We build handling equipment for silicon crystal growers and sell it through dealers, who install and service it.
Growers want a driverless robot that drives under a castered rack, lifts it with a pulled ingot on it and takes it to the cropping saws; we need both robot and rack.

1. Rated load 1,500 kg, rack included. Ingots are 320 mm in diameter, up to 6,610 mm long with their cones and up to 80 °C. They must touch no metal.
2. With the rack standing on the floor, the ingot's axis is 1,060 mm up, within 10 mm, to suit existing loaders.
3. Gangways are 3 m wide, so a loaded rack cannot turn. Laden, the robot travels lengthwise at 0.7 m/s or more and sideways at 0.25 m/s or more. Racks are collected from the side.
4. The robot alone is at most 2,250 x 850 mm, to park between pullers, and 700 kg, for dealers' tail lifts.
5. Floors are level, with local dips and humps of 8 mm. The drive must grip on them, empty or laden.
6. Lift or lower within 10 s; hold the load without power.
7. People walk in these halls. Work to ISO 3691-4. Find a person standing or lying in the way of robot or ingot. An emergency stop must not tip or shift the load.
8. Eight hours between charges, at 48 V, which our dealers' chargers supply.
9. With a flat battery, one person can set the load down and free the robot for towing without opening it.
10. Battery and drive units come out on site without tipping the robot over.
11. 120 sets a year, at a works cost of 30,000 euro or less per set.
12. Our shop machines, cuts, folds, welds and paints. Suppliers nearby cast, forge, mould, extrude, print, cut gears, heat-treat, coat and assemble electronics.

The designer's answer:

**What the load asks for**

The robot may weigh 700 kg; I aim for 600. Laden, that makes 2,100 kg, or 1,050 kg at each end. The lift raises 1,500 kg plus its own deck, 15.7 kN in all.

**Decisions**

1. **Travel both ways without turning.** A differential drive cannot move a loaded rack sideways. Two steered drive wheels can. Side by side, each needs 246 mm from its steering axis for its swinging motor and 121 mm on the other side: 2 x 367 = 734 mm. With a 60 mm beam on each side that is 854 mm, over the limit before any covers. I set them diagonally, 730 mm apart along the body and 300 mm across. Their wells then take 542 mm, and the battery stands across the middle between them.

2. **Grip, empty and laden.** Each drive wheel needs about 350 kg on it when laden. Springs set for that would push down with 2 x 3.43 = 6.9 kN, more than the empty robot's 5.9 kN, and lift it off its castors. So each end stands on a rocker, with the drive wheel 300 mm from the pivot and two castors 150 mm from it on the other side. Standing, the wheel gets 150/450, a third of that end's load. Laden grip is 0.6 x 700 x 9.81 = 4.1 kN. The rocker swings 1.5 degrees each way, which lets a wheel stand about 12 mm above or below its castors.

3. **Drive and steering.** A 1 kW servo plugs into a 25:1 hub gearbox: 3.2 x 25 x 0.94 = 75 N m, or 1.5 kN from both 200 mm wheels. Their peak of 200 N m would give 2.0 kN each, but thrust at the floor, 220 mm below the rocker's pivot, takes 2.0 x 220/450 = 1.0 kN of load off one wheel. That wheel then grips with only about 1.5 kN, so the full peak cannot be used lengthwise. At 3,000 rpm the robot would do 1.26 m/s; laden it is held to 0.8 m/s along and 0.3 m/s across. Turning a laden tyre on the spot takes at most 0.6 x 3,434 x 0.035 = 72 N m. The steering reducer gives 32 N m, and a 5:1 gear pair makes that 32 x 5 x 0.95 = 152 N m. The wheel bears 350 kg against 800 kg for hub and tread; the crossed roller bearing, with 2.1 kN of side grip acting 236 mm below it, sees about 2.1 + 2 x 0.50/0.124 + 0.44 x 3.4 = 12 kN against 50.9 kN static.

4. **A motor cable that steers.** The 14 mm cable would have to twist through 200 degrees in the 65 mm between tyre and carriage top. A slip ring over the bearing's bore takes power, brake and encoder across instead.

5. **Lifting within 505 mm of height.** A scissor with 600 mm arms starting at 5 degrees needs 15.7/tan 5° = 180 kN at its feet. Four screw jacks, 1,300 x 460 mm apart, carry 3.9 kN each and are rated 10 kN. At each end one 400 W servo drives two jacks through 5:1 bevel and 6:1 worm gears and 6 mm lead screws. Rated thrust is 1.27 x 2π/0.0002 x 0.22 = 8.8 kN, against 7.9 kN. The screws lock themselves. No shaft joins the two ends; their drivers run as a pair and stop if they differ by 1 mm.

6. **A welded deck on precise guides.** Machining a 1.9 m weldment flat would cost too much. The deck stands on four spherical washers that allow 30 mrad of tilt, so its bow does not reach the guides. A 4 mm plate on two 80 x 40 x 4 box ribs weighs about 65 kg. A solid plate as stiff as the ribs would be 20 mm thick and 200 kg, which would put the robot over 700 kg.

7. **Short load path.** At each end, a milled jack frame stands on two seats that also hold the rocker's pivots. The lifted load goes from frame to seat to pivot, and not through the welded bed.

8. **The rack.** Two 80 x 40 x 4 rails run under six cradles, 720 mm apart. White rubber pads, 15 mm thick, keep the ingot off steel. The rack's legs leave 2,940 mm clear for the robot to enter from the side. Its rails stand 28 mm above the lowered deck pads; a short crystal in the middle is estimated to take 12 mm of that in sag.

9. **Seeing people.** Two scanners under the deck look out about 414 mm up, which passes over someone lying down. Six more hang under the floor plate, two at each end and one at each side, and look out 44 mm up. They cost floor clearance, which is 30 mm beneath them. Those at the ends see 3.2 m, 0.7 m past the ingot's tips. From a single one, a rack wheel 50 mm wide and 0.93 m ahead would hide a strip 50 x 3.2/0.93 = 170 mm wide at that range. The second stands 145 mm beside the first, about as far as the body castors allow, looks in behind the wheel and reports through the first.

**Making, at 120 a year**

- Chassis, deck and rockers: laser-cut plate and sawn box section, welded, then drilled and tapped in jigs. No casting tools to pay for.
- Covers and collars: laser-cut sheet, bent and rolled.
- Seats, heads, shoes: sawn from bright flat bar, then milled. The seats on each jack frame are cut in one set-up, so its gearboxes line up.
- Shafts, pilots, posts: turned. Steering gears: hobbed and heat-treated.
- Gear guards: nylon powder printing, at 240 a year.
- Bought: servos, gearboxes, jacks, bearings, castors, scanners, battery, drivers and controllers.

**Assembly and service**

1. Weld and paint the chassis.
2. Fit the rockers on shimmed seats, then their castors.
3. Lower in the drive modules, built on the bench.
4. Fit low scanners, electrical plates and the two lift sets. At each end, a bridge takes the cables over one of the cross shafts.
5. Slide in the battery; fit upper scanners and harness.
6. Fit covers, lid and deck.
7. Weld and paint the rack, then fit its rubber pads and castors.

For service, the battery slides out sideways once a side cover is off; a catch stops it with a third still inside. With deck and lid off, a drive module steered to 90 degrees lifts out.

**Check against the brief**

1. Load: jacks, body castors and hubs are rated for it. Stresses in the rack's rails, the deck, the rockers and their welds have to be worked out before release. The rack's castors bear 375 kg of their 800 kg while all four share the load; on an uneven floor two could bear up to 750 kg each, which castors for 500 kg would not stand. Ingot on rubber only: met. The pads' EPDM stands about 120 °C against the ingot's 80 °C; their creep and their polyurethane glue at that heat are to be tested.
2. Ingot axis: 1,066 mm before anything settles. A short crystal in the middle is estimated to sag the rack by 12 mm, to 1,054 mm: within the 10 mm by estimate. Long ones are to be measured. The castor pads are 20 mm thick for this; with 12 mm a short crystal would lie at 1,046 mm, 4 mm too low. The rack's wheels lift 60 - 28 = 32 mm. With one rocker pivot 8 mm low and the other 8 mm high, each 665 mm from the middle, a rack wheel 1,835 mm out needs 8 x 1,835/665 + 8 = 30 mm to pass a hump. That leaves 2 mm, and the 1 mm by which the two ends of the lift may differ takes 1 x (1,835 + 650)/1,300 = 1.9 mm of it, before tyres and pads give. The stroke must be longer; how much is to be worked out, then tested laden.
3. Speed: 0.8 and 0.3 m/s by calculation; to be tested on the floor.
4. Size: met, 2,010 x 764 mm over safety edges and stop buttons, against 2,250 x 850 mm. Mass: about 600 kg estimated; to be weighed.
5. Floor: a single dip or hump of 8 mm is within the rocker's 12 mm. A drive wheel in a dip with both its castors on humps needs 16 mm: missed there. The rocker must swing 2.5 degrees, (450 - 35) x tan 2.5° = 18 mm with the castors trailing toward the wheel; its room in the chassis has to be worked out. Grip is to be tested.
6. Lift: 6 s for 60 mm at full speed; slowing near the stops is to be timed. Holding: by self-locking screws and motor brakes.
7. Safety: assessment to ISO 3691-4 is still to be done. Finding people is to be tested, given the shadows named below. At a stop the motors brake first, held to 0.135 g sideways; then the spring brakes close with 2 x 4 x 25/0.1 = 2.0 kN, about 0.10 g before drag. Sideways, a wheel is estimated to lift at 0.165 g, and the robot tips near (250 - 35 - 10)/823 = 0.25 g, with the centre of mass estimated 823 mm up; to be tested at full load. The rubber deck pads hold to about 0.6 g. Sideways, the ingot would roll out of its 21° cradles only at tan 21° = 0.38 g; lengthwise it lies on the same kind of rubber as the rack.
8. Supply: 48 V, met. Eight hours allows 3,840/8 = 480 W on average; to be tested on a real shift.
9. Flat battery: a crank through each end cover lowers that end of the deck 1 mm a turn, the two ends in turn and at most 10 turns apart, and a socket takes 24 V to release the brakes. Met in layout; effort to be tested.
10. Service: met, as above.
11. Cost: not costed, so 30,000 euro a set isn't shown; all parts and shop hours have to be priced before release. Welded plate, the unmachined deck, springless rockers and bought drives serve it.

**Trade-offs I accept**

- A twisted floor can lift one castor. Its fellow then bears an estimated 790 kg of its 900 kg rating.
- Lift margin is 11%; a load about 80 mm off centre lengthwise uses it up.
- Continuous drive force is 7% of laden weight, so ramps are for short spells only.

**Open points**

- The rack's own wheels and legs leave narrow shadows for the low scanners. What stays hidden from both scanners at an end has to be plotted, above all behind a wheel that hangs crosswise.
- A parked, loaded rack is estimated to tip at 8 degrees with its castors turned inward. They must stand wider apart; how far has to be worked out, with the room at loaders and saws.

The model that follows doesn't have these changes yet.

- Holding up release: wider-set rack castors, the rocker's swing and a longer lift stroke.

design.py (build123d, millimetres) builds the pieces and their assembly, and ends with product, the parts list, where each made piece names the folder of its shop programs. Its other words: bodies: what moves as one, the first standing still; joins: how the copies of a body hold; joints: a tree, each at 0 in the pose drawn; stops: copies that meet at the end of a range; couples: gears, screws, belts and cables; followers: pushed along until they touch; rolls: how it runs on the floor; cables: drawn only; order: each copy with the way it comes from, and how far; show: about six seconds of the product at work; along: threaded on before the wire is fixed; carries: the load of its use; yearly: how many are made in a year; spec: the ratings, loads, sizes and flows of such a product; drives: what moves each axis; tools: tool points with their payload. Part 1 of 5:

FILE: design.py
"""Underride lifting robot for silicon ingots, 1500 kg, with its rack. The body lies along y, the screen at -y."""

import math
from functools import cache

from build123d import *


# Body and covers
BODY_W, BODY_L, BODY_R = 730, 1980, 110
COVER_T, COVER_BEND = 2, 2
COVER_Z0, COVER_Z1 = 62, 386
SEAM_Y, SEAM_GAP = 678, 1
FLANGE_W, FLANGE_SHORT = 26, 8  # the covers' flanges, and how far they stop before a corner
LOW_FLANGE_Y = 735  # the end covers' lower flanges stop here, clear of the castors
RELIEF_W, RELIEF_H = 2, 5  # bend relief
TOP_SCREW_IN, COVER_PIN_IN = 11, 16  # from the outer face: screws sunk in the ledge outside the collar, and pins in the floor plate
COVER_PIN, PIN_SLOT = (6, 16), (6.4, 14)  # unscrewed, a cover stands on the floor plate, and the pins keep it from falling
PIN_OVER, PIN_RIDGE, PIN_GROOVE = 6.25, 0.4, 0.6  # grooved pin to ISO 8745: across its ridges before it is driven, their radius, a groove's radius
SIDE_SCREW_YS, LEG_SCREW_Y, END_SCREW_X = (-600, -200, 200, 600), 705, 120
EDGE_Z, EDGE_H, EDGE_OUT = 69, 30, 15  # safety edge
EDGE_SIDE_YS, EDGE_LEG_Y, EDGE_END_X, EDGE_SCREW_Z = (-560, -190, 190, 560), 770, 210, 76  # its screws
EDGE_LEAD_Y, EDGE_LEAD_X, LEAD_HOLE = -270, 170, 7  # where its lead goes in
LIGHT_Z, LIGHT_H, LIGHT_TAIL_H, LIGHT_SLANT = 204, 20, 10, 14
LIGHT_Y, LIGHT_STEP_X, LIGHT_TAIL_X = 755, 248, 180
LENS_GAP = 0.2
STRIP_H, STRIP_T, STRIP_OVER = 36, 5, 8  # LED strip behind each lens
STOP_Y, STOP_Z, CUP_D, CUP_DEEP, CUP_WALL = 806, 272, 52, 20, 2  # the head stands 17 proud, and 12 when latched, to be gripped and turned
STOP_HOLE = 22.3  # IEC 60947-5-1 panel hole
SCREEN_W, SCREEN_H, SCREEN_Z = 184, 114, 265
KEYS_W, KEYS_H, KEYS_T, KEYS_Z = 200, 36, 2, 172
RESET_X, POWER_X, KEY_HOLE = -84, 68, 19.3
SCREEN_STUDS = (108, 45)
CAMERA_W, CAMERA_H, CHARGER_W, CHARGER_H, CHARGER_Z = 100, 30, 140, 40, 135  # windows in the front cover
CAMERA_STUD, CHARGER_STUD, EAR_T, STUD_BASE = 64, 92, 4, (16, 1.2)
RESCUE_XS, RESCUE_Z = (-70, -30), 205  # brake release switch and 24 V rescue socket in the front cover
CRANK_HOLE = 10  # in each end cover's leg on the +x side, in line with a jack's worm, and plugged
WINDOW_GAP, WINDOW_R = 0.5, 3

# Collar, lid and scanners
RING_T, RING_IN = 5, 3
COLLAR_H, COLLAR_T, COLLAR_R, COLLAR_SEAM_Y = 45, 2, 77, 545
SCANNER_AT, SCANNER_D, SCANNER_SCREWS = (300, -911), 50, 26
# Toward each scanner the collar falls back along the line of sight, so each sees 260 degrees and, with no rack on, the two see everything outside the safety edges
TAPER_X, TAPER_Y = 20, 260  # where the collar begins to fall back, on the end and on the side
NOTCH_END, NOTCH_SIDE = 86, 121  # so far from the scanner it cuts across the corner
ANTENNA_AT, ANTENNA_HOLE = (326, -830), 12.5
# Six more scanners hang under the floor plate, two for each end and one for each side. They find a person who lies on the floor,
# and look out between the carried rack's wheels along the whole track of the ingot
LOW_SCANNERS, LOW_SCANNER = [(-57, -845), (225, 0), (88, -845)], (60, 3, 24)  # height above its flange's face, the flange, and the head below that face
HATCH_X, HATCH_Y, HATCH_R, HATCH_CUT, HATCH_WAIST = 320, 905, 40, 217, (297, -787)  # opening in the top ring
LID_T, LID_GAP, GROMMET_HOLE, MOTOR_HOLE = 2, 5, 20, 84
FENCE_H, SKIRT_GAP = 54, 5  # collar, lid and finger guard make one flush wall inside the deck's skirt, with no ledge under it

# Deck
DECK_W, DECK_L, DECK_R, DECK_Z = 670, 1910, 55, 500
DECK_T, SKIRT_T, SKIRT_LAP = 4, 2, 20
SKIRT_H = 72
RIB = (80, 40, 4, 1800)  # box section and length
DECK_CROSS, DECK_CROSS_YS = (40, 40, 3), (-850, 0, 850)
PAD_X, PAD_W, PAD_L, PAD_T = 240, 130, 1800, 5  # rubber, 85 Shore A: friction 0.6 against the 0.12 g of an emergency stop
HOIST_YS, HOIST_HOLE = (-340, -285, 285, 340), 16  # pairs of M12 threads for lifting lugs, through plate and rib
KEY_ACCESS = 22  # holes for the key over the deck screws
FINDER_AT = (120, -290)  # under a cross tube: in the rear half a camera for the rack's code, in the front half a sensor
RAIL_SENSOR_AT, RAIL_SENSOR, RAIL_SENSOR_ACCESS = (246, -240), (12, 40, 2), 26  # thread, length and depth in the pad; both find a rail only with the rack within 10 of the middle

# Chassis
FLOOR_Z, FLOOR_T, FLOOR_IN = 54, 6, 5
BEAM, BEAM_X = (60, 120, 4, 1360), 305
BULKHEAD_T, BULKHEAD_YS = 8, (105, 640)
BED_T, BED_END, BED_CORNER, BED_RIM = 15, 920, 45, 21
WELL_R, SWEEP_R = 121, 246  # room for the wheel and for its motor
BAY_Y = (-490, -175)  # opening under the electrical plate
POST, POST_TAB = (30, 30, 2), 20
POST_AT = [(305, -130), (-305, -130), (305, -500), (-305, -500), (130, -900), (-130, -900)]
PORT_AT, PORT_D, PORT_SCREWS = (205, -367), 64, 35  # floor port for the code reader or the sounder

# Rockers. One at each end carries a drive module and two castors, and gives the drive wheel a third of that end's load.
# Laden, the tyres grip with 4.1 kN, against 2.1 kN to swing the castors round; a castor bears 350 kg, or 790 if its fellow hangs free.
# With 1500 kg on and the rack 10 aside, all wheels stay down to 0.165 g sideways, and it would tip at 0.25 g.
# The spring brakes give 0.12 g; the drives are held to 0.135 g sideways, and their peak is 0.195 g.
PIVOT_Y, ROCK_RANGE = 665, 1.5  # the wheel may stand 12 above or below its castors
ROCKER_T, ROCKER_STEM, ROCKER_GAP, ROCKER_R = 20, 310, 7, 10
ROCKER_NECK_X, ROCKER_WELL, WELD_LAND = 5, 108, 8
RISER, RISER_AT, RISER_SCREW, RISER_THREAD = (30, 70), (95, -132), 22, 25  # the module's two seats, from its steering axis
ROCKER_STOP, ROCKER_STOP_Y = (30, 20), 80  # they meet the jack frame
AXLE_D, AXLE_FLAT, AXLE_SCREW_XS, AXLE_THREAD = 45, 20, (-120, -40, 40, 120), 20
PIVOT_D, PIVOT_BUSH, PIVOT_PLAY, PIVOT_FLOAT = 25, (32, 32, 39, 3.5), 0.1, 0.2  # bush: outside, length, flange and its thickness
CASTOR_AT, CASTOR_ROOM, CASTOR_MOUTH = (250, 815), 114, 120
CASTOR_D, CASTOR_W, CASTOR_CROWN, CASTOR_YOKE, CASTOR_TRAIL = 125, 40, 2, 12, 35  # twin wheels, which sweep a radius of 108
CASTOR_PLATE, CASTOR_HOLES = (110, 110, 8), (40, 40)

# Drive module, about its steering axis with the motor toward +x
MODULE_AT, STEER_RANGE = (-150, -365), 100  # steered to 90 degrees, it lifts out beside the electrical plate
WHEEL_D, WHEEL_W, RIM_D, RIM_W, DRUM_D, DRUM_FLANGE = 200, 70, 175, 55, 120, 160
WHEEL_PCD, WHEEL_SCREWS, HUB_RATIO = 142, 8, 25
HUB_PILOT, HUB_PCD, HUB_SCREWS, HUB_FLANGE = 100, 124, 6, (142, 12)
LEG_X, LEG_T, LEG_R, LEG_TOP, LEG_NOTCH = 47, 20, 74, 64, (42, 44)
SHELF_AT, SHELF_SLOPE, SHELF_L, SHELF_T, SHELF_TIES = (24, 215), 37, 90, 3, (10, 80)  # it carries the motor's cables over the tyre
FORK_Z, FORK_T, FORK_D, FORK_BORE, FORK_SEAT = 214, 12, 200, 133, (165.5, 1)
SLEW_BORE, SLEW_D, SLEW_B, SLEW_PITCH = 80, 165, 22, 124  # crossed roller bearing
SLEW_PCI, SLEW_PCO, SLEW_HOLES, SLEW_SINK = 97, 148, 10, 5.4
MODULE, GEAR_TEETH, PINION_TEETH, BACKLASH, ROOT_R, STEER_RATIO = 2, 100, 20, 0.1, 0.6, 40
GEAR_BLANK, GEAR_PCD, GEAR_SCREWS, GEAR_THREAD = 210, 180, 8, 15
SHROUD_GAP, SHROUD_T, SHROUD_DEEP, SHROUD_LUG = 2.5, 2.5, 35, (18, 4)  # guard round gear and pinion
SHROUD_SCREWS = [(126, -34), (126, 34), (-99, 57), (-99, -57)]
PILOT_D, PILOT_T, PILOT_SPIGOT, PILOT_BORE = 112, 3, 8, 66
CARRIAGE_T, CARRIAGE_HALF, CARRIAGE_TAIL, CARRIAGE_NOSE = 15, 115, 170, (160, 45)
REDUCER_PILOT, REDUCER_PCD, REDUCER_L, REDUCER_SINK = 40, 52, 72, (9.5, 5.5)
HOME_AT, HOME_MARK, SWITCH_GAP = (-90, 0), (9, 6), 1  # the switch finds a hole in the gear
HARD_STOP, EAR, STOP_POST, STOP_POST_R = 110, (119, 24), (18, 35), 117  # an ear of the fork meets a post before the motor can leave its well
SLIP_RING, SLIP_FLANGE, SLIP_SPIGOT, SLIP_SCREW_Y = (76, 120), (84, 5), 4, 58  # it takes the wheel motor's power, brake and encoder across the steering axis
SLIP_ROTOR, SLIP_PIN, SLIP_PIN_Y = (60, 5), (8, 53), 24  # diameter and drop below the carriage's top; the pin that turns it
SLIP_GLANDS, GLAND_L = [(22, 103), (12, 80)], 10  # diameter and height, for the motor's cable and the encoder's
RING_DRIVER, RING_DRIVER_Y, RING_DRIVER_SLOT = (24, 76, 4), 14, 8.4  # a fork for that pin, which leaves the rotor free to run true

# Servo motors: flange, length, pilot, bolt circle, screw, flange thickness, shaft, shaft length, key
DRIVE_SERVO = (80, 165, 70, 90, 6, 8, 19, 35, 6)
STEER_SERVO = (60, 100, 50, 70, 5, 7, 14, 30, 5)
LIFT_SERVO = (60, 135, 50, 70, 5, 7, 14, 30, 5)
PLUG_AT, PLUG_SHARE, PLUG_GAP = 45, 0.25, 4  # motor and encoder plugs: from the rear, their size as a share of the flange, and between them

# Lift
JACK_AT, STROKE, JACK_LEAD, WORM_RATIO, LIFT_RATIO = (230, 650), 60, 6, 6, 5
WORM_OFF, WORM_UP, WORM_END, JACK_HALF, JACK_H = 36, 40, 65, 45, 80
JACK_SCREW_D, JACK_TUBE, JACK_BOLTS, JACK_FLANGE, JACK_PCD = 30, (40, 77), (26, 33), (70, 12), 52
SEAT, SEAT_X, SEAT_SCREW, SEAT_DEEP = (30, 180, 74), 180, 75, 20  # a seat carries the jack frame and is the rocker's bearing
SEAT_BOLT, SEAT_SINK, SHIM_T = 45, (20, 18), 1  # shims of 0.5 to 1.5 level the four seats on the welded bed
FRAME, HEAD = (570, 220, 35), (70, 220, 20)  # one milled frame holds both jacks and their gearbox in line
JACK_SLIDE = 20  # a jack slides so far into its coupling
GUIDE_D, GUIDE_Y, GUIDE_SINK, GUIDE_BUSH, GUIDE_STOP_D = 25, 85, 3, (32, 32, 39, 3.5), 36
DECK_SCREW_Y = 52
# The deck stands on four shoes, each on a spherical washer, so that no bow of the welded deck or bed reaches the guides and spindles.
SHOE, SHOE_SINK, SHOE_FLOAT, SHOE_BORES = (70, 130, 25), 1.5, 0.5, (14.5, 20)  # a shoe tilts 30 mrad and slides 0.5 each way
BALL_D, BALL_WASHER, BALL_SEAT, BALL_STACK = 30, (17, 5.3, 22), (19, 6.2, 26), 9.1  # DIN 6319 C 17: bore, height, radius; D 19: bore, height, cone; the two together
BALL_SINK, BALL_PLAY = 2, 0.2  # the seat's recess in the jack head
SHOULDER, SHOULDER_HEAD, SHOULDER_THREAD, SHOULDER_PLAY = (12, 20), (18, 8), 16, 0.3  # ISO 7379 with M10: it keeps the shoe on and doesn't clamp it
BEVEL_HALF, BEVEL_NECK, BEVEL_END, BEVEL_BOLTS = 40, 75, 62, 28
SHAFT_D, SHAFT_END_D, SHAFT_END_L, COUPLING = 20, 14, 18, (35, 50)
KEY_B, KEY_L, KEY_SHAFT, KEY_HUB = 5, 12, 3, 2.3  # DIN 6885 on a 14 mm shaft
CRANK_HUB, CRANK_BORE, CRANK_KEY, CRANK_SCREW = (24, 36), (14.1, 19), 6, 5  # on a worm's free end, for a crank with a 6 mm hexagon bit
LIMIT_PLATE, LIMIT_SCREW, LIMIT_THREAD, LIMIT_AHEAD = (40, 4), 12, 10, 10  # the switches slow the lift so far before each stop

# Electrics
BATTERY, BATTERY_STEP = (660, 180, 190), (70, 60)  # with the side cover off, it slides out toward -x
BATTERY_FOOT, BATTERY_EAR, BATTERY_SCREW_Y = (225, 196, 8), (4, 20, 30), 136  # its foot runs under two rails; its ears stop on the beds' edges
BATTERY_RAIL, BATTERY_PLAY = (20, 6), 2
CATCH, CATCH_SCREW_Y = (30, 14, 5), 112  # stops the foot, with a third of the pack still in; loosened, it swings aside
TRAY, TRAY_WINDOW = (670, 200, 6), (440, 110)
PANEL_X, PANEL_Y, PANEL_T = (18, 282), (-533, -120), 6  # it leads the drivers' heat into the bed
PANEL_SCREWS = [(30, -130), (270, -130), (78, -523), (270, -523)]
DRIVER, DRIVER_XS, DRIVER_Y, TAB = (45, 150, 100), (50, 105, 160), -439, 7
BOARD, BOARD_AT, BOARD_HOLE, BOARD_HOLES, BOARD_UP = (76, 120, 1.6), (235, -450), 3.2, (33, 55), 12
BOARD_PLUGS = {"supply": (-24, 42), "bus": (-24, 22), "light a": (-24, -22), "light b": (-24, -38), "load": (-24, -6),
               "low": (26, -36), "high": (26, -20), "home": (26, -4), "rack": (26, 12)}
COMPUTER, COMPUTER_AT = (200, 90, 90), (150, -300)
CONTACTOR, CONTACTOR_XS, FUSE, FUSE_X = (56, 56, 70), (140, 205), (34, 56, 45), 80
BRIDGE_AT, BRIDGE_W, BRIDGE_H, BRIDGE_T = (135, -640), 66, 61, 4  # keeps the harness off the cross shaft
BRIDGE_SHELF, BRIDGE_FOOT, BRIDGE_SCREWS, BRIDGE_THREAD, BRIDGE_TIES = 95, 35, (18, 22), 15, (24, -25, -70)
RAIL_Y, RAIL_X, RAIL_L, RAIL_SCREW = -185, 150, 250, 117  # 35 x 7.5 top-hat rail to EN 60715
SAFETY, SAFETY_X = (68, 96, 110), 72
RELAY, RELAY_X = (17.5, 96, 110), 116  # cuts the brakes' supply
TERMINALS, TERMINALS_X = (80, 70, 55), 166
RAIL_UNIT, RAIL_UNIT_X = (55, 100, 105), 235  # Ethernet switch or converter

# Rack
RACK_W, RACK_H, STATIONS, STATION_PITCH = 520, 958, 6, 720
TUBE, TUBE_WALL, CAP_T = 40, 2.5, 2
RACK_RAIL_H, RACK_RAIL_WALL, RACK_RAIL_Z = 80, 4, 533  # 28 above the lowered pads; a short crystal in the middle takes 12 of that
RACK_LOW_Z, RACK_TIE_Z, RACK_BAR_Z, RACK_TIE_IN = 308, 553, 833, 70
RACK_LEG_Y, RACK_LEG_Z = 1490, 28
VEE_ANGLE, VEE_T, VEE_R, VEE_KNEE = 21, 6, 9, 188
VEE_RIB_XS, VEE_RIB_T = (80, 147), 6
CRADLE_T, CRADLE_X = 15, (16, 214)  # white rubber, 85 Shore A, for a crystal that has cooled below 80 C
RACK_FOOT, RACK_FOOT_T, RACK_FOOT_HOLES, RACK_CASTOR_T = 100, 20, 35, 5
RACK_WHEEL_D, RACK_WHEEL_W, RACK_TRAIL = 200, 50, 65  # parked with its ingot, it tips at 11 degrees, or at 8 with the castors turned inward
INGOT_D, INGOT_L, INGOT_CONE, INGOT_TIP, INGOT_Y = 320, 6610, 135, 60, 30

# Screws: clearance hole, coarse pitch, cap head, key
CLEAR = {3: 3.4, 4: 4.5, 5: 5.5, 6: 6.6, 8: 9, 10: 11, 12: 13.5}
PITCH = {3: 0.5, 4: 0.7, 5: 0.8, 6: 1, 8: 1.25, 10: 1.5, 12: 1.75}
CAP_HEAD = {3: 5.5, 4: 7, 5: 8.5, 6: 10, 8: 13, 10: 16, 12: 18}
HEX_KEY = {3: 2.5, 4: 3, 5: 4, 6: 5, 8: 6, 10: 8, 12: 10}
SUNK_HEAD = {4: 9.2}  # countersink for ISO 10642
PLAY, LEAD_IN = 0.05, 0.5

# Places that follow from the sizes
HALF_W, HALF_L = BODY_W / 2, BODY_L / 2
CORNER_X, CORNER_Y = HALF_W - BODY_R, HALF_L - BODY_R
FLOOR_TOP = FLOOR_Z + FLOOR_T
BED_Z = FLOOR_TOP + BEAM[1]
BED_TOP = BED_Z + BED_T
POST_L = COVER_Z1 - BED_TOP
RING_TOP = COVER_Z1 + RING_T
SIDE_HALF = SEAM_Y - SEAM_GAP / 2
LID_Z = RING_TOP + COLLAR_H
COLLAR_X, COLLAR_Y, LID_R = [size - SKIRT_T - SKIRT_GAP for size in (DECK_W / 2, DECK_L / 2, DECK_R)]
BED_X = BEAM_X + BEAM[0] / 2
RIB_Z = DECK_Z - DECK_T - RIB[1]
AXLE_Z = WHEEL_D / 2
MOTOR_X = LEG_X + LEG_T + 1
FORK_TOP = FORK_Z + FORK_T
SLEW_Z = FORK_TOP - FORK_SEAT[1]
CARRIAGE_Z = SLEW_Z + SLEW_B + PILOT_T
CARRIAGE_TOP = CARRIAGE_Z + CARRIAGE_T
PINION_X = MODULE * (GEAR_TEETH + PINION_TEETH) / 2
PINION_Z, GEAR_W = FORK_TOP + 1, SLEW_B - FORK_SEAT[1]
ROCKER_TOP = BED_Z + ROCKER_T
PIVOT_Z = ROCKER_TOP + AXLE_FLAT
RISER_H = CARRIAGE_Z - ROCKER_TOP
SEAT_Z = BED_TOP + SHIM_T
FRAME_Z = SEAT_Z + SEAT[2]
ROCKER_STOP_H = round(FRAME_Z - ROCKER_TOP - (ROCKER_STOP_Y + ROCKER_STOP[1] / 2) * math.tan(math.radians(ROCK_RANGE)), 2)
AXLE_SHOULDER = SEAT_X - SEAT[0] / 2 - PIVOT_BUSH[3] - PIVOT_FLOAT
AXLE_END = AXLE_SHOULDER + PIVOT_BUSH[1]
JACK_Z = FRAME_Z + FRAME[2]
SHOE_Z = RIB_Z - SHOE[2]
BALL_Z = SHOE_Z + SHOE_SINK - BALL_STACK
HEAD_TOP = BALL_Z + BALL_SINK
HEAD_Z = HEAD_TOP - HEAD[2]
SHOE_COUNTERBORE = RIB_Z - BALL_Z - SHOULDER[1] + SHOULDER_PLAY
WORM_Y, WORM_Z = -JACK_AT[1] - WORM_OFF, JACK_Z + WORM_UP
GUIDE_STOP_T = FRAME_Z - BED_TOP - STROKE
GUIDE_L = HEAD_Z + GUIDE_SINK - BED_TOP - GUIDE_STOP_T
SHAFT_X = (BEVEL_END + COUPLING[1] - 2 * SHAFT_END_L, JACK_AT[0] - WORM_END - COUPLING[1] + 2 * SHAFT_END_L)
LIMIT_ZS = (BED_TOP + LIMIT_AHEAD, FRAME_Z - LIMIT_AHEAD)
TRAY_TOP = BED_Z + TRAY[2]
PANEL_TOP = BED_TOP + PANEL_T
BOARD_Z = BED_TOP + BOARD_UP
RACK_X = (RACK_W - TUBE) / 2
STATION_YS = [(i - (STATIONS - 1) / 2) * STATION_PITCH for i in range(STATIONS)]
RACK_Y = STATION_YS[-1]
RACK_CASTOR_AT = (RACK_X + (TUBE - RACK_FOOT) / 2, RACK_Y + (TUBE - RACK_FOOT) / 2)
RACK_CASTOR_H = RACK_LOW_Z - RACK_FOOT_T
RACK_GAP = RACK_RAIL_Z - DECK_Z - PAD_T
VEE_COS, VEE_TAN = math.cos(math.radians(VEE_ANGLE)), math.tan(math.radians(VEE_ANGLE))
VEE_Z = RACK_BAR_Z + TUBE - (VEE_R + VEE_T) * (1 / VEE_COS - 1)  # where the flanks' undersides would meet
INGOT_Z = VEE_Z + (VEE_T + CRADLE_T + INGOT_D / 2) / VEE_COS

UP = (Align.CENTER, Align.CENTER, Align.MIN)
CUT = Mode.SUBTRACT
CENTRE = [(0, 0)]
ALONG_X = Plane.YZ


# ---------------------------------------------------------------- patterns and features

def corners(x, y):
    return [(-x, -y), (x, -y), (x, y), (-x, y)]


def pair(x, y):
    return [(-x, y), (x, y)]


def twice(points):
    """The rear half's points, and the same turned to the front half."""
    return [*points, *[(-x, -y) for x, y in points]]


def about(centres, points):
    return [(cx + x, cy + y) for cx, cy in centres for x, y in points]


def bolt_circle(d, count, start=0):
    turns = [math.radians(start + 360 * i / count) for i in range(count)]
    return [(d / 2 * math.cos(a), d / 2 * math.sin(a)) for a in turns]


def rod(d, z0, z1, at=CENTRE, plane=Plane.XY, mode=Mode.ADD):
    with Locations(*[plane * Pos(x, y, min(z0, z1)) for x, y in at]):
        Cylinder(d / 2, abs(z1 - z0), align=UP, mode=mode)


def drill(d, z0, z1, at=CENTRE, plane=Plane.XY):
    rod(d, z0, z1, at, plane, CUT)


def tap_blind(d, mouth, end, at=CENTRE, plane=Plane.XY):
    """A thread from mouth to end, with two pitches of core hole behind it."""
    drill(d, mouth, end, at, plane)
    drill(round(d - PITCH[d], 1), end, end + math.copysign(2 * PITCH[d], end - mouth), at, plane)


def countersink(d, top, z, at=CENTRE, plane=Plane.XY, down=False):
    """A 90 degree cone from the diameter top at the face z in to the hole d."""
    with Locations(*[plane * Location((x, y, z), (0 if down else 180, 0, 0)) for x, y in at]):
        Cone(top / 2, d / 2, (top - d) / 2, align=UP, mode=CUT)


def sunk(d):
    """How far a countersunk head lies below the face."""
    return SUNK_HEAD[d] / 2 - 1.12 * d


def block(w, l, z0, z1, at=CENTRE, mode=Mode.ADD):
    with Locations(*[(x, y, min(z0, z1)) for x, y in at]):
        Box(w, l, abs(z1 - z0), align=UP, mode=mode)


def slab(w, l, r, z0, z1, at=CENTRE, plane=Plane.XY, mode=Mode.ADD):
    with BuildSketch(plane.offset(min(z0, z1))) as outline:
        with Locations(*at):
            RectangleRounded(w, l, r)
    extrude(outline.sketch, abs(z1 - z0), dir=plane.z_dir, mode=mode)


def slot(w, l, z0, z1, at, rotation=90):
    """Cuts slots l long, along y or turned."""
    with BuildSketch(Plane.XY.offset(z0)) as outline:
        with Locations(*at):
            SlotOverall(l, w, rotation=rotation)
    extrude(outline.sketch, z1 - z0, mode=CUT)


def prism(points, z0, z1, r=0, plane=Plane.XY, mode=Mode.ADD):
    with BuildSketch(plane.offset(z0)) as outline:
        with BuildLine():
            Polyline(*points, close=True)
        make_face()
        if r:
            fillet(outline.vertices(), r)
    extrude(outline.sketch, z1 - z0, dir=plane.z_dir, mode=mode)


def turn(points, mode=Mode.ADD):
    """Revolves a profile of (radius, z) about z."""
    with BuildSketch(Plane.XZ) as profile:
        with BuildLine():
            Polyline(*points, close=True)
        make_face()
    revolve(profile.sketch, Axis.Z, mode=mode)


def tube_radius(wall):
    return 2 * wall


def box_tube(w, h, wall, length):
    """Cold-formed box section, standing on z = 0."""
    with BuildPart() as tube:
        with BuildSketch():
            RectangleRounded(w, h, tube_radius(wall))
            RectangleRounded(w - 2 * wall, h - 2 * wall, tube_radius(wall) - wall, mode=CUT)
        extrude(amount=length)
    return tube.part


def folds(path, t):
    """The straights and bends of a strip. path: (x, y) or (x, y, inner radius) on its right-hand face.
    Gives each straight's start and end, and each bend's angle (+ to the left) and inner radius."""
    points = [Vector(*p[:2]) for p in path]
    ways = [(b - a).normalized() for a, b in zip(points, points[1:])]
    bends = [(math.degrees(math.atan2(a.cross(b).Z, a.dot(b))), p[2]) for a, b, p in zip(ways, ways[1:], path[1:])]
    backs = [0, *[(r + t * (angle > 0)) * math.tan(math.radians(abs(angle)) / 2) for angle, r in bends], 0]
    return [(a + way * b0, b - way * b1) for a, b, way, b0, b1 in zip(points, points[1:], ways, backs, backs[1:])], bends


def strip(path, t, z0, z1, plane=Plane.XY, mode=Mode.ADD):
    """A bent strip of thickness t to the left of its path, from z0 to z1."""
    straights, _ = folds(path, t)
    lefts = [Vector(0, 0, t).cross((b - a).normalized()) for a, b in straights]
    with BuildSketch(plane.offset(z0)) as section:
        with BuildLine():
            for side in (0, 1):
                runs = [(a + left * side, b + left * side) for (a, b), left in zip(straights, lefts)]
                for a, b in runs:
                    Line(a, b)
                for (a, b), (c, _) in zip(runs, runs[1:]):
                    TangentArc(b, c, tangent=b - a)
            Line(straights[0][0], straights[0][0] + lefts[0])
            Line(straights[-1][1], straights[-1][1] + lefts[-1])
        make_face()
    extrude(section.sketch, z1 - z0, dir=plane.z_dir, mode=mode)


def gear_outline(teeth):
    """20 degree involute teeth, the first on +x."""
    pitch = MODULE * teeth / 2
    base, root, tip = pitch * math.cos(math.radians(20)), pitch - 1.25 * MODULE, pitch + MODULE

    def involute(r):
        angle = math.acos(min(base / r, 1))
        return math.tan(angle) - angle

    def half_tooth(r):
        return (math.pi * MODULE / 2 - BACKLASH) / (2 * pitch) + involute(pitch) - involute(r)

    def polar(r, angle):
        return r * math.cos(angle), r * math.sin(angle)

    step, waist, edges = 2 * math.pi / teeth, pitch - 0.15 * MODULE, []
    for mid in [i * step for i in range(teeth)]:
        rise, fall = [[polar(r, mid + side * half_tooth(r)) for r in (root, waist, tip)][::-side] for side in (-1, 1)]
        edges += [Edge.make_three_point_arc(*rise), Edge.make_line(rise[-1], fall[0]), Edge.make_three_point_arc(*fall),
                  Edge.make_line(fall[-1], polar(root, mid + step - half_tooth(root)))]
    outline = Face(Wire(edges))
    return outline.fillet_2d(ROOT_R, [v for v in outline.vertices() if math.hypot(v.X, v.Y) < root + 0.01])


# ---------------------------------------------------------------- hole patterns that two pieces share

TOP_SIDE_SCREWS = [(HALF_W - TOP_SCREW_IN, y) for y in SIDE_SCREW_YS]
TOP_END_SCREWS = pair(HALF_W - TOP_SCREW_IN, -LEG_SCREW_Y) + pair(END_SCREW_X, TOP_SCREW_IN - HALF_L)
SIDE_PINS = [(HALF_W - COVER_PIN_IN, y) for y in SIDE_SCREW_YS]
LEG_PINS = pair(HALF_W - COVER_PIN_IN, -LEG_SCREW_Y)
REAR_CASTORS = pair(CASTOR_AT[0], -CASTOR_AT[1])
REAR_JACKS = pair(JACK_AT[0], -JACK_AT[1])
GUIDES = [(0, -GUIDE_Y), (0, GUIDE_Y)]
DECK_SCREWS = [(0, -DECK_SCREW_Y), (0, DECK_SCREW_Y)]
RISERS = pair(*RISER_AT)
RISER_HOLES = [(0, -RISER_SCREW), (0, RISER_SCREW)]
AXLE_SCREWS = [(x, -PIVOT_Y) for x in AXLE_SCREW_XS]
CASTOR_SCREWS = about(REAR_CASTORS, corners(*CASTOR_HOLES))
FRAME_JACKS = pair(JACK_AT[0], 0)
FRAME_GUIDES = about(FRAME_JACKS, GUIDES)
FRAME_SCREWS = corners(SEAT_X, SEAT_SCREW)
JACK_HOLES = about(FRAME_JACKS, corners(*JACK_BOLTS))
BEVEL_HOLES = about([(0, -WORM_OFF)], corners(BEVEL_BOLTS, BEVEL_BOLTS))
OUTER_RING_SCREWS = bolt_circle(SLEW_PCO, SLEW_HOLES)
INNER_RING_SCREWS = bolt_circle(SLEW_PCI, SLEW_HOLES)
GEAR_HOLES = bolt_circle(GEAR_PCD, GEAR_SCREWS, 180 / GEAR_SCREWS)
HUB_HOLES = bolt_circle(HUB_PCD, HUB_SCREWS)
WHEEL_HOLES = bolt_circle(WHEEL_PCD, WHEEL_SCREWS)
REDUCER_HOLES = bolt_circle(REDUCER_PCD, 4, 45)
JACK_FLANGE_HOLES = bolt_circle(JACK_PCD, 4, 45)
HOIST_HOLES = [p for y in HOIST_YS for p in pair(JACK_AT[0], y)]
FINDER_SCREWS = about([FINDER_AT], corners(PORT_SCREWS, PORT_SCREWS))
PORTS = twice([PORT_AT, *LOW_SCANNERS])
PORT_THREADS = about(PORTS, corners(PORT_SCREWS, PORT_SCREWS))
SLIP_SCREWS = [(0, -SLIP_SCREW_Y), (0, SLIP_SCREW_Y)]
RAIL_SCREWS = about([(RAIL_X, RAIL_Y)], pair(RAIL_SCREW, 0))
BOARD_SCREWS = about([BOARD_AT], corners(*BOARD_HOLES))
REAR_STUDS = about([(0, SCREEN_Z)], corners(*SCREEN_STUDS))
FRONT_STUDS = pair(CAMERA_STUD, SCREEN_Z) + pair(CHARGER_STUD, CHARGER_Z)
KEY_XS = (RESET_X, 0, POWER_X)
STOP_POST_ANGLE = math.radians(180 - HARD_STOP) - math.asin((EAR[1] + STOP_POST[0]) / 2 / STOP_POST_R)
STOP_POSTS = [(STOP_POST_R * math.cos(STOP_POST_ANGLE), side * STOP_POST_R * math.sin(STOP_POST_ANGLE)) for side in (-1, 1)]
SEAT_HOLES = [(0, -SEAT_SCREW), (0, SEAT_SCREW)]
SEAT_BOLTS = [(0, -SEAT_BOLT), (0, SEAT_BOLT)]
SEAT_BORE = (JACK_AT[1] - PIVOT_Y, PIVOT_Z - SEAT_Z)
REAR_SEATS = pair(SEAT_X, -JACK_AT[1])
SCANNER_HOLES = about(twice([SCANNER_AT]), corners(SCANNER_SCREWS, SCANNER_SCREWS))
LIMIT_SCREWS = pair(LIMIT_SCREW, FRAME[2] / 2)
LIMIT_THREADS = about([(GUIDE_Y, 0)], LIMIT_SCREWS)
LIMIT_HOLES = [(0, z - FRAME_Z) for z in LIMIT_ZS]
RIB_HOLES = [(0, RIB[3] / 2 + side * JACK_AT[1] + y) for side in (-1, 1) for _, y in DECK_SCREWS]
RIB_THREADS = [(0, RIB[3] / 2 + y) for y in HOIST_YS]
RIB_SENSOR = [(RAIL_SENSOR_AT[0] - JACK_AT[0], RIB[3] / 2 - RAIL_SENSOR_AT[1])]


def tab_holes(size, across=False):
    """The screws in the two foot tabs of a boxed unit."""
    return pair(size[0] / 2 + TAB, 0) if across else [(0, -size[1] / 2 - TAB), (0, size[1] / 2 + TAB)]


def plug_size(servo):
    return PLUG_SHARE * servo[0]


def plug_offset(servo, i):
    """The motor's plug, or the encoder's, from the middle."""
    return (2 * i - 1) * (plug_size(servo) + PLUG_GAP) / 2


def servo_holes(servo):
    return bolt_circle(servo[3], 4, 45)


DRIVER_SCREWS = about([(x, DRIVER_Y) for x in DRIVER_XS], tab_holes(DRIVER))
COMPUTER_SCREWS = about([COMPUTER_AT], tab_holes(COMPUTER, True))
POWER_SCREWS = about([(x, COMPUTER_AT[1]) for x in (FUSE_X, *CONTACTOR_XS)], tab_holes(CONTACTOR))
PANEL_THREADS = DRIVER_SCREWS + COMPUTER_SCREWS + POWER_SCREWS + RAIL_SCREWS
BRIDGE_HOLES, TIE_HOLES = pair(*BRIDGE_SCREWS), [p for y in BRIDGE_TIES[1:] for p in pair(BRIDGE_TIES[0], y)]
BRIDGE_THREADS = about([(BRIDGE_AT[0], BRIDGE_AT[1] + JACK_AT[1])], BRIDGE_HOLES)
BED_THREADS = {6: PANEL_SCREWS, 12: about(REAR_SEATS, SEAT_BOLTS)}
BED_EDGE_THREADS, BED_EDGE_DEEP = [(-BATTERY_SCREW_Y, BED_T / 2), (-CATCH_SCREW_Y, BED_T / 2)], 15


# ---------------------------------------------------------------- chassis

@cache
def make_floor_plate():
    with BuildPart() as plate:
        slab(BODY_W - 2 * FLOOR_IN, BODY_L - 2 * FLOOR_IN, BODY_R - FLOOR_IN, 0, FLOOR_T)
        with BuildSketch() as wells:  # the drive motors swing here
            with Locations(*twice([MODULE_AT])):
                Circle(SWEEP_R)
            Rectangle(2 * (WELL_R - MODULE_AT[0]), BODY_L, mode=Mode.INTERSECT)
            fillet([v for v in wells.vertices() if abs(v.X) > WELL_R - MODULE_AT[0] - 1], 20)
        extrude(amount=FLOOR_T, mode=CUT)
        drill(2 * CASTOR_ROOM, 0, FLOOR_T, corners(*CASTOR_AT))
        block(CASTOR_ROOM, CASTOR_MOUTH, 0, FLOOR_T, corners(HALF_W, CASTOR_AT[1]), CUT)
        drill(PORT_D, 0, FLOOR_T, PORTS)
        drill(4, 0, FLOOR_T, PORT_THREADS)
        drill(COVER_PIN[0], 0, FLOOR_T, twice(SIDE_PINS + LEG_PINS))
    return plate.part


@cache
def make_side_beam():
    return box_tube(*BEAM)


@cache
def make_bulkhead():
    with BuildPart() as plate:
        block(2 * BEAM_X - BEAM[0], BEAM[1], 0, BULKHEAD_T)
        slab(150, 50, 20, 0, BULKHEAD_T, pair(130, 0), mode=CUT)
        slab(ROCKER_STEM + 2 * ROCKER_GAP, 2 * ROCKER_GAP, 3, 0, BULKHEAD_T, [(0, BEAM[1] / 2)], mode=CUT)  # room for the rocker
    return plate.part


SPINE_START = BULKHEAD_YS[1] + BULKHEAD_T / 2
SPINE_L = BED_END - SPINE_START
ROCKER_TAIL = CASTOR_AT[1] + CASTOR_PLATE[1] / 2


@cache
def make_spine():
    with BuildPart() as plate:
        block(SPINE_L, BEAM[1], 0, BULKHEAD_T)
        slab(170, 50, 20, 0, BULKHEAD_T, mode=CUT)
        slab(2 * (ROCKER_TAIL + ROCKER_GAP - SPINE_START), 2 * ROCKER_GAP, 3, 0, BULKHEAD_T, [(SPINE_L / 2, BEAM[1] / 2)], mode=CUT)  # room for the rocker
    return plate.part


def rocker_outline(gap):
    """The rear rocker's edge behind its head, or the bed's edge round it: from the right of the neck round the castors to the left."""
    stem, wing = ROCKER_STEM / 2 + gap, CASTOR_AT[0] + CASTOR_PLATE[0] / 2 + gap
    neck, waist, tail = FRAME[1] / 2 - JACK_AT[1], CASTOR_PLATE[1] - ROCKER_TAIL + gap, -ROCKER_TAIL - gap
    left = MODULE_AT[0] - RISER_AT[0] - RISER[0] / 2 - WELD_LAND - gap
    return [(ROCKER_NECK_X + gap, neck + gap), (stem, neck + gap), (stem, waist), (wing, waist), (wing, tail),
            (-wing, tail), (-wing, waist), (-stem, waist), (-stem, neck - gap), (left, neck - gap)]


@cache
def make_bed_plate():
    x, y, inner = BED_X, BULKHEAD_T / 2 - BULKHEAD_YS[0], BEAM_X - BEAM[0] / 2
    behind = rocker_outline(ROCKER_GAP)
    right, left = behind[0][0], behind[-1][0]
    ahead = [(left, y - BED_RIM), (right, y - BED_RIM), (right, BAY_Y[1]), (inner, BAY_Y[1]), (inner, BAY_Y[0]), (right, BAY_Y[0])]
    with BuildPart() as plate:
        prism([(x, y), (-x, y), (-x, BED_CORNER - BED_END), (BED_CORNER - x, -BED_END), (x - BED_CORNER, -BED_END), (x, BED_CORNER - BED_END)], 0, BED_T)
        prism(behind + ahead, 0, BED_T, ROCKER_R, mode=CUT)
        for d, at in BED_THREADS.items():
            drill(d, 0, BED_T, at)
        for side in (-1, 1):
            tap_blind(6, side * x, side * (x - BED_EDGE_DEEP), BED_EDGE_THREADS, ALONG_X)
    return plate.part


@cache
def make_battery_tray():
    with BuildPart() as tray:
        slab(*TRAY[:2], 8, 0, TRAY[2])
        slab(*TRAY_WINDOW, 20, 0, TRAY[2], mode=CUT)
    return tray.part


@cache
def make_battery_rail():
    with BuildPart() as rail:
        block(BATTERY_RAIL[0], TRAY[0], 0, BATTERY_RAIL[1])
    return rail.part


CATCH_Y = BATTERY[1] / 2 + BATTERY_PLAY + CATCH[0] / 2


@cache
def make_battery_catch():
    with BuildPart() as catch:
        slab(*CATCH[:2], 3, 0, CATCH[2], [(CATCH_Y - CATCH_SCREW_Y, 0)])
        drill(CLEAR[6], 0, CATCH[2])
    return catch.part


@cache
def make_jack_seat():
    half, bore = SEAT[0] / 2, PIVOT_BUSH[0]
    with BuildPart() as seat:
        block(*SEAT[:2], 0, SEAT[2])
        tap_blind(10, SEAT[2], SEAT[2] - SEAT_DEEP, SEAT_HOLES)
        drill(CLEAR[12], 0, SEAT[2], SEAT_BOLTS)
        drill(SEAT_SINK[0], SEAT[2] - SEAT_SINK[1], SEAT[2], SEAT_BOLTS)
        drill(bore, -half, half, [SEAT_BORE], ALONG_X)
        countersink(bore, bore + 2 * LEAD_IN, half, [SEAT_BORE], ALONG_X)
        countersink(bore, bore + 2 * LEAD_IN, -half, [SEAT_BORE], ALONG_X, down=True)
    return seat.part


@cache
def make_seat_shim():
    with BuildPart() as shim:
        slab(*SEAT[:2], 2, 0, SHIM_T)
        drill(CLEAR[12], 0, SHIM_T, SEAT_BOLTS)
    return shim.part


@cache
def make_frame_post():
    return box_tube(*POST, POST_L)


@cache
def make_top_ring():
    rear = [(-HATCH_X, -HATCH_Y), (HATCH_CUT, -HATCH_Y), HATCH_WAIST, (HATCH_X, -TAPER_Y)]
    with BuildPart() as ring:
        slab(BODY_W - 2 * RING_IN, BODY_L - 2 * RING_IN, BODY_R - RING_IN, 0, RING_T)
        prism(twice(rear), 0, RING_T, HATCH_R, mode=CUT)
        slab(2 * POST_TAB, 2 * POST_TAB, 4, 0, RING_T, twice(POST_AT))
        drill(SCANNER_D + 2, 0, RING_T, twice([SCANNER_AT]))
        drill(CLEAR[4], 0, RING_T, SCANNER_HOLES)
        drill(CLEAR[4], 0, RING_T, twice(TOP_SIDE_SCREWS + TOP_END_SCREWS))
        countersink(CLEAR[4], SUNK_HEAD[4], RING_T, twice(TOP_SIDE_SCREWS + TOP_END_SCREWS))
        drill(5, 0, RING_T, twice(POST_AT))  # for the lid's standoffs
        drill(ANTENNA_HOLE, 0, RING_T, twice([ANTENNA_AT]))
    return ring.part


def in_sight(point, distance):
    """The place so far from the rear scanner, on its line of sight to the point."""
    share = distance / math.dist(SCANNER_AT, point)
    return tuple(a + share * (b - a) for a, b in zip(SCANNER_AT, point))


END_TAPER, SIDE_TAPER = (TAPER_X, -COLLAR_Y), (COLLAR_X, -TAPER_Y)
COLLAR_PATH = [(-COLLAR_X, -COLLAR_SEAM_Y - SEAM_GAP / 2), (-COLLAR_X, -COLLAR_Y, COLLAR_R - COLLAR_T),
               *[(*p, COVER_BEND) for p in (END_TAPER, in_sight(END_TAPER, NOTCH_END), in_sight(SIDE_TAPER, NOTCH_SIDE), SIDE_TAPER)],
               (COLLAR_X, COLLAR_SEAM_Y - SEAM_GAP / 2)]


@cache
def make_collar():
    with BuildPart() as collar:
        strip(COLLAR_PATH, COLLAR_T, 0, COLLAR_H)
    return collar.part


@cache
def make_lid():
    with BuildPart() as lid:
        slab(2 * COLLAR_X, 2 * COLLAR_Y, LID_R, 0, LID_T)
        slab(HEAD[0] + 2 * LID_GAP, HEAD[1] + 2 * LID_GAP, LID_GAP, 0, LID_T, twice(REAR_JACKS), mode=CUT)
        drill(CLEAR[5], 0, LID_T, twice(POST_AT))
        drill(GROMMET_HOLE, 0, LID_T, twice([FINDER_AT, RAIL_SENSOR_AT]))
        drill(MOTOR_HOLE, 0, LID_T, twice(about([MODULE_AT], [(PINION_X, 0)])))  # the steering motors rise into these
    return lid.part


SKIRT_START = DECK_L / 2 - DECK_R - SKIRT_LAP
FENCE_PATH = [(-COLLAR_X, -SKIRT_START - 0.2), (-COLLAR_X, -COLLAR_Y, LID_R - LID_T), (COLLAR_X, -COLLAR_Y, LID_R - LID_T), (COLLAR_X, SKIRT_START - 0.2)]


@cache
def make_finger_guard():
    with BuildPart() as fence:
        strip(FENCE_PATH, LID_T, 0, FENCE_H)
    return fence.part


# ---------------------------------------------------------------- rocker

@cache
def make_rocker():
    behind = rocker_outline(0)
    nose = MODULE_AT[1] + RISER_AT[1] + RISER[1] / 2 + WELD_LAND
    with BuildPart() as plate:
        prism([*behind, (behind[-1][0], nose), (ROCKER_NECK_X, nose)], 0, ROCKER_T, ROCKER_R)
        drill(2 * ROCKER_WELL, 0, ROCKER_T, [MODULE_AT])
        drill(10, 0, ROCKER_T, CASTOR_SCREWS)
        drill(CLEAR[10], 0, ROCKER_T, AXLE_SCREWS)
    return plate.part


@cache
def make_carriage_riser():
    with BuildPart() as riser:
        block(*RISER, 0, RISER_H)
        tap_blind(12, RISER_H, RISER_H - RISER_THREAD, RISER_HOLES)
    return riser.part


@cache
def make_rocker_stop():
    with BuildPart() as stop:
        block(*ROCKER_STOP, 0, ROCKER_STOP_H)
    return stop.part


AXLE_HOLES = [(0, x) for x in AXLE_SCREW_XS]


@cache
def make_rocker_axle():
    """Lies along z, with its flat toward -x."""
    with BuildPart() as axle:
        rod(PIVOT_D - PIVOT_PLAY, -AXLE_END, AXLE_END)
        chamfer(axle.edges().filter_by(GeomType.CIRCLE), 2 * LEAD_IN)
        rod(AXLE_D, -AXLE_SHOULDER, AXLE_SHOULDER)
        block(AXLE_D, AXLE_D, -AXLE_END, AXLE_END, [(-AXLE_FLAT - AXLE_D / 2, 0)], CUT)
        tap_blind(10, -AXLE_FLAT, AXLE_THREAD - AXLE_FLAT, AXLE_HOLES, ALONG_X)
    return axle.part


# ---------------------------------------------------------------- covers

SIDE_FACE = Plane.YZ  # across: y and z, outward: +x
END_FACE = Plane.XZ  # across: x and z, outward: -y
END_COVER_PATH = [(-HALF_W, -SEAM_Y - SEAM_GAP / 2), (-HALF_W, -HALF_L, BODY_R - COVER_T), (HALF_W, -HALF_L, BODY_R - COVER_T), (HALF_W, -SEAM_Y - SEAM_GAP / 2)]
CLINCH_HOLE = 5.4


def channel(half):
    """The covers' section: the outer face at half from the middle, with a flange below and above."""
    return [(half - FLANGE_W, COVER_Z0), (half, COVER_Z0, COVER_BEND), (half, COVER_Z1, COVER_BEND), (half - FLANGE_W, COVER_Z1)]


def flange(half, top):
    """The channel's lower or upper flange, as far as the bend relief."""
    low_edge, low_bend, top_bend, top_edge = channel(half)
    return [(half, COVER_Z1 - RELIEF_H), top_bend, top_edge] if top else [low_edge, low_bend, (half, COVER_Z0 + RELIEF_H)]


def light_shape(gap=0):
    """The light's outline on the side, as (|y|, z), and on the end, as (|x|, z); the corner joins the two."""
    low, high = LIGHT_Z - LIGHT_H / 2 + gap, LIGHT_Z + LIGHT_H / 2 - gap
    tail = LIGHT_Z + LIGHT_H / 2 - LIGHT_TAIL_H + gap
    side = [(CORNER_Y, high), (LIGHT_Y + 2 * gap, high), (LIGHT_Y + LIGHT_SLANT + gap, low), (CORNER_Y, low)]
    end = [(CORNER_X, low), (LIGHT_STEP_X + gap, low), (LIGHT_STEP_X - LIGHT_SLANT + gap, tail),
           (LIGHT_TAIL_X + LIGHT_SLANT / 2 + gap, tail), (LIGHT_TAIL_X + 2 * gap, high), (CORNER_X, high)]
    return side, end


def light(hand, gap, over, mode):
    """The light's shape through the rear cover's wall at the corner on that hand, and over beyond both faces."""
    side, end = light_shape(gap)
    x0, x1 = sorted((hand * (HALF_W - COVER_T - over), hand * (HALF_W + over)))
    with BuildSketch(Plane((hand * CORNER_X, -CORNER_Y, end[0][1]))) as corner:
        Circle(BODY_R + over)
        Circle(BODY_R - COVER_T - over, mode=CUT)
        with Locations((hand * BODY_R, -BODY_R)):
            Rectangle(2 * BODY_R, 2 * BODY_R, mode=Mode.INTERSECT)
    extrude(corner.sketch, LIGHT_H - 2 * gap, mode=mode)
    prism([(-y, z) for y, z in side], x0, x1, plane=SIDE_FACE, mode=mode)
    prism([(hand * x, z) for x, z in end], HALF_L - COVER_T - over, HALF_L + over, plane=END_FACE, mode=mode)

@cache
def make_side_cover():
    with BuildPart() as cover:
        strip(channel(HALF_W), COVER_T, -SIDE_HALF, SIDE_HALF, END_FACE)
        drill(CLINCH_HOLE, COVER_Z1 - COVER_T, COVER_Z1, TOP_SIDE_SCREWS)
        slot(*PIN_SLOT, COVER_Z0, COVER_Z0 + COVER_T, SIDE_PINS)
        drill(CLEAR[4], HALF_W - COVER_T, HALF_W, [(y, EDGE_SCREW_Z) for y in EDGE_SIDE_YS], SIDE_FACE)
        drill(LEAD_HOLE, HALF_W - COVER_T, HALF_W, [(EDGE_LEAD_Y, EDGE_SCREW_Z)], SIDE_FACE)
    return cover.part


LEG_START, LEG_FLANGE_YS = SEAM_Y + SEAM_GAP / 2, (LOW_FLANGE_Y, CORNER_Y - FLANGE_SHORT)
LEG_SLOTS, LEG_SLOT_L = [(x, -LEG_START) for x, _ in LEG_PINS], 2 * (LEG_SCREW_Y - LEG_START) + PIN_SLOT[0]  # open, so the cover slides onto its pins


def end_cover(windows, holes, crank_hand):
    end = CORNER_X - FLANGE_SHORT
    with BuildPart() as cover:
        strip(END_COVER_PATH, COVER_T, COVER_Z0, COVER_Z1)
        for top, (z, leg_end) in enumerate(zip((COVER_Z0, COVER_Z1 - RELIEF_H), LEG_FLANGE_YS)):  # the flanges take the place of these edges
            block(BODY_W, leg_end - LEG_START + RELIEF_W, z, z + RELIEF_H, [(0, -(LEG_START + leg_end + RELIEF_W) / 2)], CUT)
            block(2 * (end + RELIEF_W), 2 * COVER_T, z, z + RELIEF_H, [(0, -HALF_L)], CUT)
            strip(flange(HALF_W, top), COVER_T, LEG_START, leg_end, END_FACE)
            strip(flange(HALF_W, top), COVER_T, -leg_end, -LEG_START, END_FACE.rotated((0, 0, 180)))
            strip(flange(HALF_L, top), COVER_T, -end, end, END_FACE.rotated((0, 0, -90)))
        for hand in (-1, 1):
            light(hand, 0, 1, CUT)
        drill(CUP_D, -HALF_W, HALF_W, [(-STOP_Y, STOP_Z)], SIDE_FACE)
        drill(CLEAR[4], -HALF_W, HALF_W, [(-EDGE_LEG_Y, EDGE_SCREW_Z)], SIDE_FACE)
        drill(CRANK_HOLE, 0, crank_hand * HALF_W, [(WORM_Y, WORM_Z)], SIDE_FACE)
        drill(CLINCH_HOLE, COVER_Z1 - COVER_T, COVER_Z1, TOP_END_SCREWS)
        slot(PIN_SLOT[0], LEG_SLOT_L, COVER_Z0, COVER_Z0 + COVER_T, LEG_SLOTS)
        for d, x, z in END_HOLES + holes:
            drill(d, HALF_L - COVER_T, HALF_L, [(x, z)], END_FACE)
        for w, h, z in windows:
            slab(w + 2 * WINDOW_GAP, h + 2 * WINDOW_GAP, WINDOW_R, HALF_L - COVER_T, HALF_L, [(0, z)], END_FACE, CUT)
    return cover.part


END_HOLES = [(CLEAR[4], -EDGE_END_X, EDGE_SCREW_Z), (CLEAR[4], EDGE_END_X, EDGE_SCREW_Z), (LEAD_HOLE, EDGE_LEAD_X, EDGE_SCREW_Z)]
REAR_OPENINGS = [(SCREEN_W, SCREEN_H, SCREEN_Z)], [(KEY_HOLE, x, KEYS_Z) for x in KEY_XS], 1
FRONT_OPENINGS = [(CAMERA_W, CAMERA_H, SCREEN_Z), (CHARGER_W, CHARGER_H, CHARGER_Z)], [(KEY_HOLE, x, RESCUE_Z) for x in RESCUE_XS], -1


@cache
def make_rear_cover():
    return end_cover(*REAR_OPENINGS)


@cache
def make_front_cover():
    return end_cover(*FRONT_OPENINGS)


@cache
def make_right_lens():
    with BuildPart() as lens:
        light(1, LENS_GAP, 0, Mode.ADD)
    return lens.part


@cache
def make_left_lens():
    with BuildPart() as lens:
        add(mirror(make_right_lens(), Plane.YZ, mode=Mode.PRIVATE))
    return lens.part


@cache
def make_button_cup():
    r, deep = CUP_D / 2, CUP_DEEP + CUP_WALL
    with BuildPart() as cup:
        turn([(STOP_HOLE / 2, 0), (r + CUP_WALL, 0), (r + CUP_WALL, deep), (r, deep), (r, CUP_WALL), (STOP_HOLE / 2, CUP_WALL)])
    return cup.part


@cache
def make_button_strip():
    with BuildPart() as panel:
        slab(KEYS_W, KEYS_H, 5, 0, KEYS_T)
        drill(KEY_HOLE, 0, KEYS_T, [(x, 0) for x in KEY_XS])
    return panel.part


# ---------------------------------------------------------------- drive module

@cache
def make_fork_plate():
    with BuildPart() as plate:
        rod(FORK_D, 0, FORK_T)
        slab(*EAR, 3, 0, FORK_T, [(-EAR[0] / 2, 0)])
        drill(FORK_BORE, 0, FORK_T)  # clears the bearing's inner ring
        drill(FORK_SEAT[0], FORK_T - FORK_SEAT[1], FORK_T)  # the outer ring's seat, milled after welding
        drill(5, 0, FORK_T, OUTER_RING_SCREWS)
        drill(CLEAR[5], 0, FORK_T, GEAR_HOLES)
    return plate.part


@cache
def make_fork_leg():
    top = FORK_Z - AXLE_Z
    with BuildPart() as leg:
        with BuildSketch():
            Circle(LEG_R)
            Polygon((-LEG_R, 0), (LEG_R, 0), (LEG_TOP, top), (-LEG_TOP, top), align=None)
            with Locations((0, top)):  # way for the motor's cables
                RectangleRounded(LEG_NOTCH[0], 2 * LEG_NOTCH[1], 3, mode=CUT)
        extrude(amount=LEG_T)
        drill(HUB_PILOT, 0, LEG_T)
        countersink(HUB_PILOT, HUB_PILOT + 2 * LEAD_IN, 0, down=True)
        drill(CLEAR[8], 0, LEG_T, HUB_HOLES)
    return leg.part


@cache
def make_cable_shelf():
    with BuildPart() as shelf:
        slab(SHELF_L, LEG_NOTCH[0], 2, -SHELF_T, 0, [(SHELF_L / 2, 0)])
        drill(6, -SHELF_T, 0, [(x, side * LEG_NOTCH[0] / 2) for x in SHELF_TIES for side in (-1, 1)])  # notches for the ties
    return shelf.part


@cache
def make_ring_driver():
    width, length, t = RING_DRIVER
    with BuildPart() as driver:
        slab(width, length, 3, 0, t, [(0, RING_DRIVER_Y + length / 2)])
        slot(RING_DRIVER_SLOT, 2 * (SLIP_PIN_Y - RING_DRIVER_Y + SLIP_PIN[0]), 0, t, [(0, RING_DRIVER_Y)])
    return driver.part


RIM_RECESS = DRUM_FLANGE + 2


@cache
def make_wheel_rim():
    bore, recess, r, c = DRUM_D / 2, RIM_RECESS / 2, RIM_D / 2, LEAD_IN
    with BuildPart() as rim:
        turn([(bore + c, 0), (r, 0), (r, WHEEL_W), (recess + c, WHEEL_W), (recess, WHEEL_W - c), (recess, RIM_W), (bore + c, RIM_W), (bore, RIM_W - c), (bore, c)])
        drill(CLEAR[8], 0, RIM_W, WHEEL_HOLES)
    return rim.part


@cache
def make_steering_gear():
    with BuildPart() as gear:
        rod(GEAR_BLANK, 0, GEAR_W)
        drill(SLEW_D, 0, GEAR_W)  # H7, on the bearing's outer ring; ground once the gear is quenched and tempered
        countersink(SLEW_D, SLEW_D + 2 * LEAD_IN, 0, down=True)
        countersink(SLEW_D, SLEW_D + 2 * LEAD_IN, GEAR_W)
        tap_blind(5, 0, GEAR_THREAD, GEAR_HOLES)
        with Locations((*HOME_AT, GEAR_W - HOME_MARK[1])):
            Cylinder(HOME_MARK[0] / 2, HOME_MARK[1], align=UP, mode=CUT)
            Cone(HOME_MARK[0] / 2, 0, 0.3 * HOME_MARK[0], rotation=(180, 0, 0), align=UP, mode=CUT)
        extrude(gear_outline(GEAR_TEETH), GEAR_W, mode=Mode.INTERSECT)
    return gear.part


@cache
def make_steering_pinion():
    with BuildPart() as pinion:
        extrude(gear_outline(PINION_TEETH), GEAR_W)
        drill(SHAFT_END_D, 0, GEAR_W)
        countersink(SHAFT_END_D, SHAFT_END_D + 2 * LEAD_IN, GEAR_W)
        block(SHAFT_END_D / 2 + KEY_HUB, KEY_B, 0, GEAR_W, [((SHAFT_END_D / 2 + KEY_HUB) / 2, 0)], CUT)
    return pinion.part


@cache
def make_bearing_pilot():
    r, bore, big, s, c = (SLEW_BORE - PLAY) / 2, PILOT_BORE / 2, PILOT_D / 2, PILOT_SPIGOT, LEAD_IN
    with BuildPart() as pilot:
        turn([(bore + c, -s), (r - c, -s), (r, c - s), (r, 0), (big, 0), (big, PILOT_T), (r, PILOT_T), (r, PILOT_T + s - c),
              (r - c, PILOT_T + s), (bore + c, PILOT_T + s), (bore, PILOT_T + s - c), (bore, c - s)])
        drill(CLEAR[5], 0, PILOT_T, INNER_RING_SCREWS)
    return pilot.part


CARRIAGE_SEATS = [(SLEW_BORE, CENTRE), (REDUCER_PILOT, [(PINION_X, 0)])]
CARRIAGE_SCREWS = about(RISERS, RISER_HOLES)
CARRIAGE_TOOLING = corners(90, 85)  # hold it on the mill
